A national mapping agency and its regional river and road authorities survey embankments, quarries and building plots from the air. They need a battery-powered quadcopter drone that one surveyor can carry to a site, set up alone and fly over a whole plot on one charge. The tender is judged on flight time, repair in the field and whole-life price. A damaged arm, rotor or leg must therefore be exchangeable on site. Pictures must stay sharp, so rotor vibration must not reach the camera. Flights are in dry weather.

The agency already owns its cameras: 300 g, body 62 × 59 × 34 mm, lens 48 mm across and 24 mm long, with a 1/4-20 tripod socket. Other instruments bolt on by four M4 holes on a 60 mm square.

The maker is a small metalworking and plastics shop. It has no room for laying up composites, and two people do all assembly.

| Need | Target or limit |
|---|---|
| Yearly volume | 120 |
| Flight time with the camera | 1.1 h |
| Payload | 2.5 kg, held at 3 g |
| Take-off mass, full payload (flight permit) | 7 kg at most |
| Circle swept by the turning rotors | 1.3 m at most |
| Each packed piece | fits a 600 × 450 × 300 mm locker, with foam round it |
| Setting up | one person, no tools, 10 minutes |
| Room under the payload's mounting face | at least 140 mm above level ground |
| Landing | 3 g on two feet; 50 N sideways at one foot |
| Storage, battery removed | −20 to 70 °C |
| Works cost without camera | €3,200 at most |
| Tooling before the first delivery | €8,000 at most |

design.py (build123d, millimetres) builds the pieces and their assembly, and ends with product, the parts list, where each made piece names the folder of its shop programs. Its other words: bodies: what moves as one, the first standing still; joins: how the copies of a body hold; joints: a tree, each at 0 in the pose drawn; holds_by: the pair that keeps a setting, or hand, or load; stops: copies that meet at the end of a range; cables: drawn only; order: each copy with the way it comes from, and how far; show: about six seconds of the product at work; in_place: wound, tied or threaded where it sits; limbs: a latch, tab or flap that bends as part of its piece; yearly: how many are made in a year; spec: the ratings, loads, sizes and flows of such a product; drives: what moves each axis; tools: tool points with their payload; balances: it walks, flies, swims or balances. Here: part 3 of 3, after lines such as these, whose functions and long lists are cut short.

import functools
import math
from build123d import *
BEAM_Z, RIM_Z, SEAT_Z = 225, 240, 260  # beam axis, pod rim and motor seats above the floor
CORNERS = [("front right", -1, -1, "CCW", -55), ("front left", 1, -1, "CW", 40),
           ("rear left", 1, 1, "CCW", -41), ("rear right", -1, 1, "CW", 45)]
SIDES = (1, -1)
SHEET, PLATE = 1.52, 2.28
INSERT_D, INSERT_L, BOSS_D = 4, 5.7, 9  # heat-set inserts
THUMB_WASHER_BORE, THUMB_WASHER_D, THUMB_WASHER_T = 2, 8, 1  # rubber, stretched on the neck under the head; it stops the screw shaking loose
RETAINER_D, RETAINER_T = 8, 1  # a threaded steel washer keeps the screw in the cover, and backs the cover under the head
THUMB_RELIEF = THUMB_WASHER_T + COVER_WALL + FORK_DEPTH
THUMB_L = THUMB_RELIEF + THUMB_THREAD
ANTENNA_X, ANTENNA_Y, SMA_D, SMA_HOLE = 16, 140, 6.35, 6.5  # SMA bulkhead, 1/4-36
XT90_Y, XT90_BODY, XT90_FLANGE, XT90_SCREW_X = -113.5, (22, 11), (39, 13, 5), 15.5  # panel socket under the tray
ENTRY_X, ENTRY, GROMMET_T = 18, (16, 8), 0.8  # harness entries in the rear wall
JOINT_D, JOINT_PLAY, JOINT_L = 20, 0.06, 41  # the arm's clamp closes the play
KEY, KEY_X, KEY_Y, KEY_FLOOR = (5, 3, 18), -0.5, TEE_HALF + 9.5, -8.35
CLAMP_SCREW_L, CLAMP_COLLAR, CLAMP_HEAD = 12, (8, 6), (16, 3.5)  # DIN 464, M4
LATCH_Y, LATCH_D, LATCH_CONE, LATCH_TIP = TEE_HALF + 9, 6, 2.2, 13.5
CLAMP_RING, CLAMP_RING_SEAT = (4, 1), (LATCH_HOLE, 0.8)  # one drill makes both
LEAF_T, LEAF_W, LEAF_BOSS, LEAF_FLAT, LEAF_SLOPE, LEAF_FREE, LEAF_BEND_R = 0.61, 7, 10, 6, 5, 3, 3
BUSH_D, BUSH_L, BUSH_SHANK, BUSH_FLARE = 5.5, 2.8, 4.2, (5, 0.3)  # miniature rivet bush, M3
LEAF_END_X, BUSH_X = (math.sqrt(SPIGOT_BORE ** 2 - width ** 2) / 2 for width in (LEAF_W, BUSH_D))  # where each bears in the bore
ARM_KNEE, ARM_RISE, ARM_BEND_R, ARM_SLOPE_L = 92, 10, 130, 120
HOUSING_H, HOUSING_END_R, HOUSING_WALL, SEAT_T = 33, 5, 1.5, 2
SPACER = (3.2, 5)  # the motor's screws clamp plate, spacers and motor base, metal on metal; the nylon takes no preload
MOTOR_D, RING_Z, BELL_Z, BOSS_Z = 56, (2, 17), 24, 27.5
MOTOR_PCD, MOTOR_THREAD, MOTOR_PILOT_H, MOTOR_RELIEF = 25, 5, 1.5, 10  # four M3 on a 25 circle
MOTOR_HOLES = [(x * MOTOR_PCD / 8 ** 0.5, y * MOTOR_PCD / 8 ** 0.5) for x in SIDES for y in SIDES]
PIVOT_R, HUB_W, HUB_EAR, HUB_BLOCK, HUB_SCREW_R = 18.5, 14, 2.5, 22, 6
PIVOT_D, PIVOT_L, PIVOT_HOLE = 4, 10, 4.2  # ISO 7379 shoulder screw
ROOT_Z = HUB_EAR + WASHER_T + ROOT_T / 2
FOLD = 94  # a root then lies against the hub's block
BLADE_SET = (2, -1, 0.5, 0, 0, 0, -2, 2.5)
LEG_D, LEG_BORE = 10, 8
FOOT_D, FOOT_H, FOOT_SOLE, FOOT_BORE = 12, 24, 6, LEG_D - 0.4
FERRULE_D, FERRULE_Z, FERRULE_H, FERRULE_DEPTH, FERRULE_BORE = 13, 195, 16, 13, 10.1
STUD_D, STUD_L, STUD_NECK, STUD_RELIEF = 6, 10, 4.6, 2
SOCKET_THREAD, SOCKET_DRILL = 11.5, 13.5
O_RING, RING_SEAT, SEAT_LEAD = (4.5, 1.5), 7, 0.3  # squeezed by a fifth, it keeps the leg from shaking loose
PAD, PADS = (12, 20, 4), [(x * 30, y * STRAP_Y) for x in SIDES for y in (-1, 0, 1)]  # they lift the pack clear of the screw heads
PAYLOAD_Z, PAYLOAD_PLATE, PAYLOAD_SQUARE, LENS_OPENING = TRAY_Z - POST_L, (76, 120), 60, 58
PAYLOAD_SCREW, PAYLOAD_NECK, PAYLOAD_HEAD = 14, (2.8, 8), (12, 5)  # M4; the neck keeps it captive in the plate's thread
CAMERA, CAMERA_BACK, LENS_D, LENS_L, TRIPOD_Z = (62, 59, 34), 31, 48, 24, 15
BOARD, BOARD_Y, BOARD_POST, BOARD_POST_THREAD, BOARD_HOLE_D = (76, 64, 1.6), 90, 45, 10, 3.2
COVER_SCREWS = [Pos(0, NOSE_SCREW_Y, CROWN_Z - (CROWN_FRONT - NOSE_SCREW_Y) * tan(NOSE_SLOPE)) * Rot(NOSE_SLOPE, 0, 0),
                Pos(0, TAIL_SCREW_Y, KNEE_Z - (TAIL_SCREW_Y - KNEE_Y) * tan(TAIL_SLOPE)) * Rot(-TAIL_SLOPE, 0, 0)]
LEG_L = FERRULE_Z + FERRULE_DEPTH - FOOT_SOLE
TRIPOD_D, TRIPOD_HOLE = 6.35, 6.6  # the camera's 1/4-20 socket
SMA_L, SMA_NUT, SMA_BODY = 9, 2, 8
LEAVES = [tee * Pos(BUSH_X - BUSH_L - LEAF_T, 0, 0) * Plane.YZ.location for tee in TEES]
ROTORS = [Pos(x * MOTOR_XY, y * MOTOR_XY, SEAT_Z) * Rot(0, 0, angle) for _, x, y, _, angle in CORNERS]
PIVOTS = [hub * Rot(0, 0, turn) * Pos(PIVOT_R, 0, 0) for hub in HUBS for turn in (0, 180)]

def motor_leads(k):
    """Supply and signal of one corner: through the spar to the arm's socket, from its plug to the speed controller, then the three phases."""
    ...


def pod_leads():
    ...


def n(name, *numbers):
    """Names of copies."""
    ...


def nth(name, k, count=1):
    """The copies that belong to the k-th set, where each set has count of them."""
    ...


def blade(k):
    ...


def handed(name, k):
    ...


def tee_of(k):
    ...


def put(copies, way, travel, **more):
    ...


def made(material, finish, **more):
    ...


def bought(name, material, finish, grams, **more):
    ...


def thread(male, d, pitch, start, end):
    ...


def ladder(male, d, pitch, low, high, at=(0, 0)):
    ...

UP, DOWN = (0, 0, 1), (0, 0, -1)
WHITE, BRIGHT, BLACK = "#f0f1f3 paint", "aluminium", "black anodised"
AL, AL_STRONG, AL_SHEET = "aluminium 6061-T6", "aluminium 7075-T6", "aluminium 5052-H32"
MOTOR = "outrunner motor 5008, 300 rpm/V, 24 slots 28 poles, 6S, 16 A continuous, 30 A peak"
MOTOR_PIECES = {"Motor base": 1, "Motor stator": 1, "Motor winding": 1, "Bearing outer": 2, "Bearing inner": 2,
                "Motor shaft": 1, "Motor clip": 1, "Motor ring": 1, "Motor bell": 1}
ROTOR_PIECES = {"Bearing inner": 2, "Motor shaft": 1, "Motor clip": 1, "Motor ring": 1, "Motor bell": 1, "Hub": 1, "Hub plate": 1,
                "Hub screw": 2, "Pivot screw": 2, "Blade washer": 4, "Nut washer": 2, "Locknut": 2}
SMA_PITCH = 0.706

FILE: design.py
MADE = {
    "Cover": made("PC", "#f0f1f3 plastic"),
    "Belly": made("PC", "#f0f1f3 plastic"),
    "Nose bulkhead": made("PA12", "dark grey plastic"),
    "Tail bulkhead": made("PA12", "dark grey plastic"),
    "Thumb screw": made("stainless steel 303", "stainless steel", threads=[ladder(True, 3, 0.5, -THUMB_RELIEF, -THUMB_L)]),
    "Spar": made(AL, BRIGHT),
    "Spar doubler": made(AL, BRIGHT),
    "Tee block": made(AL, BRIGHT),
    "Left beam": made("PA12", WHITE),
    "Right beam": made("PA12", WHITE),
    "Spigot": made(AL, BLACK),
    "Latch spring": made("stainless spring steel 301", "stainless steel", flexible=True),
    "Latch button": made("stainless steel 304", "stainless steel", set=True),
    "Plug holder": made("PA12", "dark grey plastic"),
    "Arm sleeve CCW": made(AL_STRONG, BRIGHT),
    "Arm sleeve CW": made(AL_STRONG, BRIGHT),
    "Arm CCW": made(AL, WHITE),
    "Arm CW": made(AL, WHITE),
    "Motor housing": made("PA12", WHITE, inside="dark grey plastic"),
    "Motor plate": made(AL, BLACK),
    "Housing cap": made(AL_SHEET, WHITE),
    "Hub": made(AL, BRIGHT),
    "Hub plate": made(AL, BRIGHT),
    "Leg socket": made(AL_STRONG, BLACK, threads=[ladder(False, STUD_D, 1, STUD_RELIEF, SOCKET_THREAD)]),
    "Leg ferrule": made(AL_STRONG, BLACK, threads=[ladder(True, STUD_D, 1, FERRULE_H + STUD_RELIEF, FERRULE_H + STUD_L)]),
    "Battery tray": made(AL_SHEET, BLACK),
    "Saddle": made(AL, BRIGHT),
    "Grip pad": made("silicone", "grey rubber"),
    "Payload post": made(AL, BLACK),
    "Payload plate": made(AL, WHITE),
    "Controller seat": made(AL_SHEET, BLACK),
    "Camera plate": made(AL_SHEET, BLACK),
    "Distribution board": made("FR4", "green"),
}
BOUGHT = {
    "Motor base": bought(MOTOR, "aluminium", BLACK, 19, threads=[ladder(False, 3, 0.5, 0, MOTOR_THREAD, at) for at in MOTOR_HOLES]),
    "Motor stator": bought(MOTOR, "steel", "steel", 42),
    "Motor winding": bought(MOTOR, "copper", "copper", 30),
    "Bearing outer": bought(MOTOR, "steel", "steel", 1.6),
    "Bearing inner": bought(MOTOR, "steel", "steel", 0.7),
    "Motor shaft": bought(MOTOR, "steel", "steel", 4.5),
    "Motor clip": bought(MOTOR, "steel", "blackened steel", 0.2),
    "Motor ring": bought(MOTOR, "steel", "black paint", 29),
    "Motor bell": bought(MOTOR, "aluminium", BRIGHT, 18,
                         threads=[ladder(False, 3, 0.5, BOSS_Z, BOSS_Z - 7, (x * HUB_SCREW_R, 0)) for x in SIDES]),
    **{f"Blade {hand}": bought(f"carbon folding propeller blade 17.4 x 6.5 inch, {hand}, bushed 4 mm eye, of a weighed and balanced pair",
                               "carbon fibre", "#45484d plastic", 14) for hand in ("CCW", "CW")},
    "Speed controller": bought("brushless speed controller 6S 40 A, current limit set to 28 A, with heat plate, XT30, signal and bullet sockets",
                               "aluminium", "black plastic", 22),
    "Battery": bought("lithium polymer battery 6S 22.2 V 30 Ah 5C, with protection and thermistor", "plastic", "#27384f plastic", 2550),
    "Flight controller": bought("flight controller with two IMUs and barometer, 5 V 2.5 W", "plastic", "#e0701c plastic", 42),
    "Satellite receiver": bought("GNSS receiver with compass and patch antenna, 5 V 0.5 W", "plastic", "#cbb994 plastic", 20),
    "Data radio": bought("telemetry radio 915 MHz, 5 V 1 W", "plastic", "dark grey plastic", 16),
    "Control receiver": bought("radio control receiver 2.4 GHz, 5 V 0.3 W", "plastic", "black plastic", 6),
    "Camera": bought("survey camera 24 MP with 25 mm lens, 12 V 5 W", "aluminium", "black plastic", 300,
                     threads=[thread(False, TRIPOD_D, 1.27, (0, CAMERA_BACK, TRIPOD_Z), (0, CAMERA_BACK - 7, TRIPOD_Z))]),
    "Antenna": bought("stub antenna with SMA plug", "plastic", "black rubber", 7, threads=[ladder(False, SMA_D, SMA_PITCH, 0, -6)]),
    "Antenna socket": bought("SMA bulkhead socket", "brass", "brass", 3, threads=[ladder(True, SMA_D, SMA_PITCH, 0, -SMA_L)]),
    "Antenna nut": bought("SMA panel nut 1/4-36", "brass", "brass", 0.4, threads=[ladder(False, SMA_D, SMA_PITCH, 0, SMA_NUT)]),
    "Arming button": bought("sealed flat push button 12 mm, 5 V", "plastic", "dark grey plastic", 2),

    "Status lamp": bought("sealed LED panel lamp 6 mm, 5 V 20 mA", "plastic", "black plastic", 0.5),
    "Battery socket": bought("XT90E panel connector with M3 nuts, 90 A, 120 A burst", "plastic", "yellow plastic", 9,
                             threads=[ladder(False, 3, 0.5, 0, -XT90_FLANGE[2], (x * XT90_SCREW_X, 0)) for x in SIDES]),
    "Battery plug": bought("XT90-S anti-spark plug, 90 A, 120 A burst", "plastic", "yellow plastic", 9),
    "Motor socket": bought("XT30UPB board connector, 30 A", "plastic", "yellow plastic", 1),
    "Motor plug": bought("XT30U cable plug, 30 A", "plastic", "yellow plastic", 1),
    "Arm socket": bought("MT30-F three-pole connector, 30 A", "plastic", "yellow plastic", 1.6),
    "Arm plug": bought("MT30-M three-pole connector, 30 A", "plastic", "yellow plastic", 1.6),
    "Camera plug": bought("JST GH latching plug, 6 pins", "plastic", "white plastic", 0.3),
    "Clamp screw": bought(f"DIN 464 knurled thumb screw M4 x {CLAMP_SCREW_L}, stainless", "stainless steel 303", "stainless steel", 8.5,
                          threads=[ladder(True, 4, 0.7, 0, -CLAMP_SCREW_L)]),
    "Key": bought("DIN 6885-3 low parallel key A {} x {} x {}, stainless".format(*KEY), "stainless steel 316", "stainless steel", 2),
    "Latch bush": bought("miniature rivet bush M3 for 0.6 sheet, stainless", "stainless steel 304", "stainless steel", 0.4, set=True,
                         threads=[ladder(False, 3, 0.5, BUSH_L, -LEAF_T)]),
    "Motor spacer": bought("plain spacer {} x {} x {}, aluminium".format(*SPACER, SEAT_T), "aluminium", BRIGHT, 0.06),
    "Payload screw": bought(f"captive knurled thumb screw M4 x {PAYLOAD_SCREW}, stainless", "stainless steel 303", "stainless steel", 5.4,
                            threads=[ladder(True, 4, 0.7, -PAYLOAD_NECK[1], -PAYLOAD_SCREW)]),
    "Cover washer": bought(f"rubber washer {THUMB_WASHER_BORE} x {THUMB_WASHER_D} x {THUMB_WASHER_T}", "rubber EPDM", "black rubber", 0.05),
    "Retaining washer": bought(f"threaded retaining washer M3 x {RETAINER_D} x {RETAINER_T} for captive screws, stainless",
                               "stainless steel 304", "stainless steel", 0.35, threads=[ladder(False, 3, 0.5, 0, RETAINER_T)]),
    "Foot": bought(f"rubber end cap for {LEG_D} mm tube, {FOOT_D} x {FOOT_H}", "rubber EPDM", "black rubber", 1.6),
    "Leg": bought(f"roll-wrapped carbon fibre tube {LEG_D} x {LEG_BORE} x {LEG_L}", "carbon fibre", "black plastic", 9),
    "Rim trim": bought("EPDM edge trim, T profile, 865 long", "rubber EPDM", "black rubber", 8),
    "Grommet": bought("split oval rubber grommet for a {} x {} slot in a 3.2 wall".format(*ENTRY), "rubber EPDM", "black rubber", 0.3),
    "Strap": bought("hook-and-loop battery strap 20 x 380", "fabric", "black fabric", 6),
    "Damper": bought("silicone ball damper, 6 mm neck, 30 Shore A, for 80 g, 1.5 N/mm", "silicone", "blue rubber", 0.7),
    "Controller damper": bought("thin-walled silicone ball damper, 6 mm neck, 30 Shore A, for 15 g, 0.5 N/mm", "silicone", "white rubber", 0.4),
    "Board post": bought(f"hexagon spacer M3 x {BOARD_POST}, tapped at both ends", "aluminium", BRIGHT, 2.8,
                         threads=[ladder(False, 3, 0.5, 0, BOARD_POST_THREAD), ladder(False, 3, 0.5, BOARD_POST, BOARD_POST - BOARD_POST_THREAD)]),
    "Pivot screw": bought("ISO 7379 shoulder screw 4 x 10, M3, stainless", "stainless steel 304", "stainless steel", 2.1,
                          threads=[ladder(True, 3, 0.5, -PIVOT_L, -PIVOT_L - 6)]),
    "Tripod screw": bought("camera screw 1/4-20 x 1/4, stainless", "stainless steel 304", "stainless steel", 3,
                           threads=[ladder(True, TRIPOD_D, 1.27, 0, -6.35)]),
    "Nut washer": bought("ISO 7093 large washer M3, stainless", "stainless steel 304", "stainless steel", 0.3),
    "Blade washer": {"bought": "NYLON M4"},
    "Locknut": {"bought": "ISO10511 M3", "finish": "stainless steel"},
    "Insert": {"bought": f"INSERT M3x{INSERT_L}"},
    "Clinch nut": {"bought": "CLINCH M2.5"},
    "O-ring": {"bought": "ORING {}x{}".format(*O_RING)},
    "Clamp ring": {"bought": "ORING {}x{}".format(*CLAMP_RING)},
    # Every screw below that ends in metal takes medium threadlocker
    "Deck screw": {"bought": "ISO7380 M3x6", "finish": "stainless steel"},
    "Saddle screw": {"bought": "ISO7380 M3x8", "finish": "stainless steel"},
    "Side screw": {"bought": "ISO7380 M2.5x6", "finish": "blackened steel"},
    "Cap screw": {"bought": "TAPPING 2.2x6.5", "finish": "stainless steel"},
    "Motor screw": {"bought": "ISO4762 M3x8", "finish": "stainless steel"},
    "Hub screw": {"bought": "ISO4762 M3x12", "finish": "blackened steel"},
    "Frame screw": {"bought": "ISO7380 M3x8", "finish": "stainless steel"},
    "Sleeve screw": {"bought": "ISO7380 M3x6", "finish": "stainless steel"},
    "Holder screw": {"bought": "ISO4026 M3x4", "finish": "stainless steel"},
    "Post screw": {"bought": "ISO7380 M4x8", "finish": "stainless steel"},
}


def of_set(pieces, k):
    return [copy for name, count in pieces.items() for copy in nth(name, k, count)]


def corner_joins(k):
    i, sleeve, arm = k + 1, handed("Arm sleeve", k), handed("Arm", k)
    return [*[[nut, f"Housing cap-{i}", "press"] for nut in nth("Clinch nut", k, 2)],
            *[[spacer, f"Motor housing-{i}", "glue"] for spacer in nth("Motor spacer", k, 4)],
            [f"Motor plug-{i + 4}", f"Speed controller-{i}", "press"],
            [sleeve, f"Spigot-{tee_of(k)}", "clamp"], *[[tube, f"Latch button-{i}", "snap"] for tube in (sleeve, arm)],
            [sleeve, arm, "glue"], [f"Motor housing-{i}", arm, "glue"], [f"Leg socket-{i}", arm, "glue"],
            *[[f"{a}-{i}", f"{b}-{j}", how] for a, b, j, how in (
                ("Latch button", "Latch spring", tee_of(k), "stake"),
                ("Arm socket", "Plug holder", i, "snap"), ("Arm plug", "Plug holder", i + 4, "snap"), ("Leg socket", "Motor housing", i, "glue"),
                ("Motor plate", "Motor housing", i, "glue"), ("Speed controller", "Housing cap", i, "glue"),
                ("Leg", "Leg ferrule", i, "glue"), ("Foot", "Leg", i, "press"),
                ("Motor socket", "Distribution board", 1, "solder"), ("Motor plug", "Motor socket", i, "press"))]]


def tee_steps(k, beam):
    """One T. The latch goes down the spigot's bore, and is drawn outboard into its holes by the screw that clocks the spigot."""
    x, buttons = SIDES[k], [f"Latch button-{j + 1}" for j in FOUR if tee_of(j) == k + 1]
    return [
        put(nth("Tee block", k), (x, 0, 0), 40), put([beam], (x, 0, 0), 200), put(nth("Frame screw", 2 * k), DOWN, 15),
        put(nth("Spigot", k), (0, x, 0), 130), put(nth("Key", k, 2), DOWN, 8),
        {"group": f"latch {k + 1}", "steps": [{"put": nth("Latch spring", k)}, put([*nth("Latch bush", k), *buttons], (x, 0, 0), 8)]},
        {"put": [f"@latch {k + 1}"], "path": [[-x * LEAF_END_X, 0, 0], [0, 120, 0]]}, put(nth("Frame screw", 2 * k + 1), (x, 0, 0), 12)]


def arm_steps(k):
    """One arm is built aside, pushed on its spigot over the pressed button, and clamped; then its leg is screwed in."""
    name, outboard, y, _, _ = CORNERS[k]
    one = lambda piece: nth(piece, k)
    slope = (0, y * math.cos(math.radians(ARM_RISE)), math.sin(math.radians(ARM_RISE)))
    return [
        {"group": f"{name} socket", "steps": [{"put": one("Plug holder")}, put(one("Arm socket"), UP, 15)]},
        put([f"@{name} socket"], (0, y, 0), 35), put(one("Holder screw"), DOWN, 8),
        {"group": f"{name} plug", "steps": [{"put": nth("Plug holder", k + 4)}, put(one("Arm plug"), UP, 15)]},
        {"group": f"{name} cap", "steps": [
            {"put": one("Housing cap")}, *[put([nut], (-x * y, 0, 0), 6) for nut, x in zip(nth("Clinch nut", k, 2), SIDES)],
            put(one("Speed controller"), UP, 20), put(nth("Motor plug", k + 4), (0, -y, 0), 15)]},
        {"group": f"{name} arm", "steps": [
            {"put": [handed("Arm", k)]}, put([handed("Arm sleeve", k)], (0, -y, 0), 55), put([f"@{name} plug"], (0, -y, 0), 55),
            put(one("Sleeve screw"), DOWN, 10), put(one("Motor housing"), slope, 50),
            put(one("Leg socket"), DOWN, 32), put(one("Motor plate"), DOWN, 40), put(nth("Motor spacer", k, 4), UP, 8),
            put(of_set(MOTOR_PIECES, k), UP, 15), put(nth("Motor screw", k, 4), DOWN, 45), put([f"@{name} cap"], DOWN, 20),
            *[put([copy], (x * y, 0, 0), 12) for copy, x in zip(nth("Side screw", k, 2), SIDES)], put(one("Cap screw"), DOWN, 12)]},
        put([f"@{name} arm"], (0, y, 0), 55),
        put(one("Clamp ring"), (outboard, 0, 0), 8), put(one("Clamp screw"), (outboard, 0, 0), 20),
        {"group": f"{name} leg", "steps": [
            {"put": one("Leg")}, put(one("Leg ferrule"), UP, 20), put(one("O-ring"), UP, 15), put(one("Foot"), DOWN, 30)]},
        put([f"@{name} leg"], DOWN, 15)]


def latch_limb(k):
    """One leg of the leaf, which a thumb presses in until its button is flush with the spigot."""
    name, x, y, _, _ = CORNERS[k]
    ends, travel = sorted(x * y * along for along in (LEAF_FLAT, LATCH_Y + LEAF_W)), LATCH_TIP - JOINT_D / 2
    return {"name": f"{name} latch", "of": f"Latch spring-{tee_of(k)}", "with": [f"Latch button-{k + 1}"],
            "box": [[ends[0], -LEAF_BOSS, -1], [ends[1], LEAF_BOSS, LEAF_BOSS]], "axis": [0, 0, x * y],
            "at": list((LEAVES[tee_of(k) - 1] * Pos(x * y * LEAF_FLAT, 0, LEAF_T / 2)).position),
            "range": [0, round(math.degrees(travel / (LATCH_Y - LEAF_FLAT)), 1)]}


def propeller_steps(k):
    name, washers = CORNERS[k][0], nth("Blade washer", k, 4)
    return [
        {"group": f"{name} propeller", "steps": [
            {"put": nth("Hub", k)}, put(nth("Pivot screw", k, 2), DOWN, 20), put(washers[::2], UP, 20),
            put([blade(2 * k), blade(2 * k + 1)], UP, 20), put(washers[1::2], UP, 15), put(nth("Hub plate", k), UP, 15),
            put(nth("Nut washer", k, 2), UP, 10), put(nth("Locknut", k, 2), UP, 10)]},
        put([f"@{name} propeller"], UP, 15), put(nth("Hub screw", k, 2), UP, 20)]


def outward(place):
    return list((place * Pos(0, 0, 1)).position - place.position)


FOUR = range(len(CORNERS))
ROTOR_NAMES = [f"{corner[0]} rotor" for corner in CORNERS]
BLADE_NAMES = [f"{corner[0]} blade {letter}" for corner in CORNERS for letter in "ab"]


def spin(turns):
    return {name: 360 * turns * (1 if corner[3] == "CCW" else -1) for name, corner in zip(ROTOR_NAMES, CORNERS)}


product = {
    "name": "Survey quadcopter",
    "yearly": 120,
    "pieces": {**{name: {"folder": name.lower().replace(" ", "_"), **piece} for name, piece in MADE.items()}, **BOUGHT},
    "bodies": {"frame": ["Spar-1"], **{name: of_set(ROTOR_PIECES, k) for k, name in enumerate(ROTOR_NAMES)},
               **{name: [blade(k)] for k, name in enumerate(BLADE_NAMES)}},
    "joins": [
        # Glue is epoxy on the frame, elastic MS polymer at the beam halves' root walls and ribs, retaining compound in the tee blocks' eyes
        # and under the keys, silicone on button and lamp, and adhesive tape under pads and electronic units, so that those come off again
        ["Nose bulkhead-1", "Belly-1", "glue"], ["Tail bulkhead-1", "Belly-1", "glue"], ["Rim trim-1", "Cover-1", "glue"],
        *[[a, "Nose bulkhead-1", "press"] for a in n("Insert", 1, 3, 4)],
        *[[a, "Tail bulkhead-1", "press"] for a in n("Insert", 2, 5, 6)],
        *[[a, "Spar-1", "glue"] for a in n("Saddle", 1, 2)], *[[a, "Spar-1", "snap"] for a in n("Grommet", 1, 2)],
        ["Left beam-1", "Spar-1", "glue"], ["Right beam-1", "Spar-1", "glue"],
        ["Spigot-1", "Left beam-1", "glue"], ["Spigot-2", "Right beam-1", "glue"],
        ["Spar doubler-1", "Spar-1", "glue"], *[[a, "Spar-1", "glue"] for a in n("Tee block", 1, 2)],
        ["Spigot-1", "Tee block-1", "glue"], ["Spigot-2", "Tee block-2", "glue"],
        *[[a, f"Spigot-{k + 1}", "glue"] for k in (0, 1) for a in nth("Key", k, 2)],
        ["Latch bush-1", "Latch spring-1", "stake"], ["Latch bush-2", "Latch spring-2", "stake"],
        ["Arming button-1", "Left beam-1", "glue"], ["Status lamp-1", "Right beam-1", "glue"],
        *[[a, "Battery tray-1", "glue"] for a in (*nth("Grip pad", 0, len(PADS)), "Data radio-1", "Control receiver-1")],
        # The straps close by hook and loop
        *[[a, b, "tie"] for a in n("Strap", 1, 2) for b in ("Battery-1", "Battery tray-1")],
        ["Battery plug-1", "Battery socket-1", "press"], ["Satellite receiver-1", "Tail bulkhead-1", "glue"],
        ["Flight controller-1", "Controller seat-1", "glue"],
        ["Camera plug-1", "Camera-1", "press"], *[[f"Cover washer-{i}", f"Thumb screw-{i}", "press"] for i in (1, 2)],
        *[join for a in nth("Damper", 0, 4) for join in ([a, "Payload plate-1", "snap"], ["Camera plate-1", a, "snap"])],
        *[join for a in nth("Controller damper", 0, 4) for join in ([a, "Battery tray-1", "snap"], ["Controller seat-1", a, "snap"])],
        *[join for k in FOUR for join in corner_joins(k)]],
    "joints": [
        *[{"name": name, "type": "hinge", "on": "frame", "moves": name, "at": list(ROTORS[k].position), "axis": UP}
          for k, name in enumerate(ROTOR_NAMES)],
        *[{"name": name, "type": "hinge", "on": ROTOR_NAMES[k // 2], "moves": name, "at": list((PIVOTS[k] * Pos(0, 0, ROOT_Z)).position),
           "axis": UP, "range": [-FOLD - BLADE_SET[k], FOLD - BLADE_SET[k]],
           "holds_by": [f"Blade washer-{2 * k + 2}", blade(k)]} for k, name in enumerate(BLADE_NAMES)]],
    "limbs": [latch_limb(k) for k in FOUR],
    "stops": [{"joint": name, "at": way * FOLD - BLADE_SET[k], "between": [blade(k), f"Hub-{k // 2 + 1}"]}
              for k, name in enumerate(BLADE_NAMES) for way in SIDES],
    # 300 rpm/V gives 0.032 N m an ampere. At a figure of merit of 0.7 a rotor lifts 17 N at 4,100 rpm and 13 A, and 36 N at 6,000 rpm and 26 A.
    # Full throttle on a charged pack settles at 6,200 rpm and 28 A, which is also the speed controller's limit.
    "drives": [{"joint": name, "by": [f"Motor stator-{k + 1}", f"Motor ring-{k + 1}"], "rated": 0.45, "peak": 0.8, "speed": 36000, "brake": False}
               for k, name in enumerate(ROTOR_NAMES)],
    "tools": [{"on": "Payload plate-1", "at": [0, 0, RIM_Z + PAYLOAD_Z - PLATE], "payload_kg": 2.5}],
    "balances": True,
    # 22.2 V, 23 A in hover with the camera, 37 A at 7 kg and 113 A for seconds: battery with its protection, anti-spark XT90, twisted 10 AWG pair,
    # the board's shunt and planes.
    # 22.2 V, 28 A at most a corner: 40 A fuse against shorts, XT30, 16 AWG pair, MT30 at the arm, XT30, speed controller, three phases,
    # motor (no encoder or brake).
    # 5 V, 0.9 A from the board's converter: flight controller (with the volts and amperes signals), and from it receivers, radio, button and lamp.
    # 12 V, 0.4 A from the board's converter: camera or other payload. Its trigger and the four throttle wires come from the flight controller.
    # The 5 V converter has a 3 A fuse to itself. The 12 V converter has its own, of 1 A, and a resettable one of 0.75 A at its outlet,
    # so that no fault of the payload reaches the flight controller.
    # Stop: the radio's kill switch cuts the throttle outputs, and the battery plug all power. The button arms and disarms with the rotors at rest.
    # Each corner's wires are drawn through from the pod, soldered to their socket outside the spigot's mouth, and drawn back.
    # They wear a braided sleeve through the T
    # Thin cables have one to six cores and end in their units' own plugs. Leads to the housing caps, the belly and the camera
    # are 80 longer than drawn, so that these can be lowered and unplugged
    "cables": [*pod_leads(), *[wire for k in FOUR for wire in motor_leads(k)]],
    "order": [
        {"put": ["Spar-1"]}, put(["Spar doubler-1"], (0, 1, 0), 8), put(n("Grommet", 1, 2), (0, 1, 0), 8),
        *[put(nth("Saddle", k), (x, 0, 0), 205) for k, x in enumerate(SIDES)], put(n("Saddle screw", 5, 6), (0, -1, 0), 12),
        *tee_steps(0, "Left beam-1"), *tee_steps(1, "Right beam-1"),
        put(["Arming button-1", "Status lamp-1"], UP, 15),
        {"group": "board", "steps": [
            {"put": ["Distribution board-1"]}, put(nth("Motor socket", 0, 4), UP, 10), put(nth("Motor plug", 0, 4), UP, 15),
            put(nth("Board post", 0, 4), UP, 10), put(nth("Deck screw", 2, 4), DOWN, 12)]},
        {"group": "tray", "steps": [
            {"put": ["Battery tray-1"]}, put(nth("Grip pad", 0, len(PADS)), UP, 15), put(["Data radio-1", "Control receiver-1"], DOWN, 15),
            put(nth("Payload post", 0, 4), DOWN, 15), put(nth("Post screw", 0, 4), UP, 15), put(["@board"], DOWN, 50),
            put(nth("Deck screw", 1, 4), UP, 25), put(nth("Controller damper", 0, 4), UP, 10), put(["Controller seat-1"], UP, 10),
            put(["Flight controller-1"], UP, 10)]},
        put(["@tray"], UP, 80), put(nth("Saddle screw", 0, 4), UP, 25),
        put(["Battery socket-1"], DOWN, 15), put(n("Deck screw", 13, 14), UP, 15),
        {"group": "nose", "steps": [
            {"put": ["Nose bulkhead-1"]}, put(["Insert-1"], outward(COVER_SCREWS[0]), 10), put(n("Insert", 3, 4), UP, 10)]},
        {"group": "tail", "steps": [
            {"put": ["Tail bulkhead-1"]}, put(["Insert-2"], outward(COVER_SCREWS[1]), 10), put(n("Insert", 5, 6), UP, 10)]},
        {"group": "belly", "steps": [
            {"put": ["Belly-1"]}, put(["@nose"], UP, 30), put(["@tail"], UP, 30), put(["Satellite receiver-1"], UP, 25),
            put(n("Antenna socket", 1, 2), UP, 90), put(n("Antenna nut", 1, 2), DOWN, 15)]},
        put(["@belly"], DOWN, 100), put(nth("Deck screw", 0, 4), UP, 45),
        {"group": "camera", "steps": [
            {"put": ["Camera plate-1"]}, put(["Camera-1"], UP, 55), put(["Tripod screw-1"], (0, 1, 0), 12), put(["Camera plug-1"], (0, 1, 0), 10)]},
        {"group": "payload", "steps": [{"put": ["Payload plate-1"]}, put(nth("Damper", 0, 4), UP, 10), put(["@camera"], UP, 30)]},
        put(["@payload"], DOWN, 55), put(nth("Payload screw", 0, 4), DOWN, 20),
        *[step for k in FOUR for step in arm_steps(k)],
        put(n("Antenna", 1, 2), DOWN, 12), put(["Battery-1"], UP, 50), {"put": n("Strap", 1, 2), "in_place": "tied"},
        put(["Battery plug-1"], UP, 30), *[put(nth("Retaining washer", k), outward(place), 8) for k, place in enumerate(COVER_SCREWS)],
        {"group": "lid", "steps": [{"put": ["Cover-1"]}, put(["Rim trim-1"], DOWN, 10)]}, put(["@lid"], UP, 90),
        *[put(copy, outward(place), 15) for k, place in enumerate(COVER_SCREWS) for copy in (nth("Cover washer", k), nth("Thumb screw", k))],
        *[step for k in FOUR for step in propeller_steps(k)]],
    "show": [
        {"move": {name: 85 * (1 if k % 2 else -1) for k, name in enumerate(BLADE_NAMES)}, "seconds": 1},
        {"move": {**{name: -off for name, off in zip(BLADE_NAMES, BLADE_SET)}, **spin(0.5)}, "seconds": 1.2},
        {"light": True, "seconds": 0.3},
        {"move": spin(7.6), "seconds": 3.5, "steady": True}],
    # Loads: one rotor at full power in a gust, a drifting landing, a 3 g landing on two legs, and the full payload at 3 g.
    "spec": {"grams": 4800, "volts": 22.2, "watts": 500, "run_hours": 1.1,
             "loads": [{"on": "Hub-1", "newtons": 44, "way": UP}, {"on": "Foot-1", "newtons": 50, "way": (1, 0, 0)},
                       {"on": "Foot-1", "newtons": 103, "way": UP}, {"on": "Payload plate-1", "newtons": 74, "way": DOWN}],
             "mates": [["Payload plate-1", f"holes {PAYLOAD_SQUARE}"]]},
}
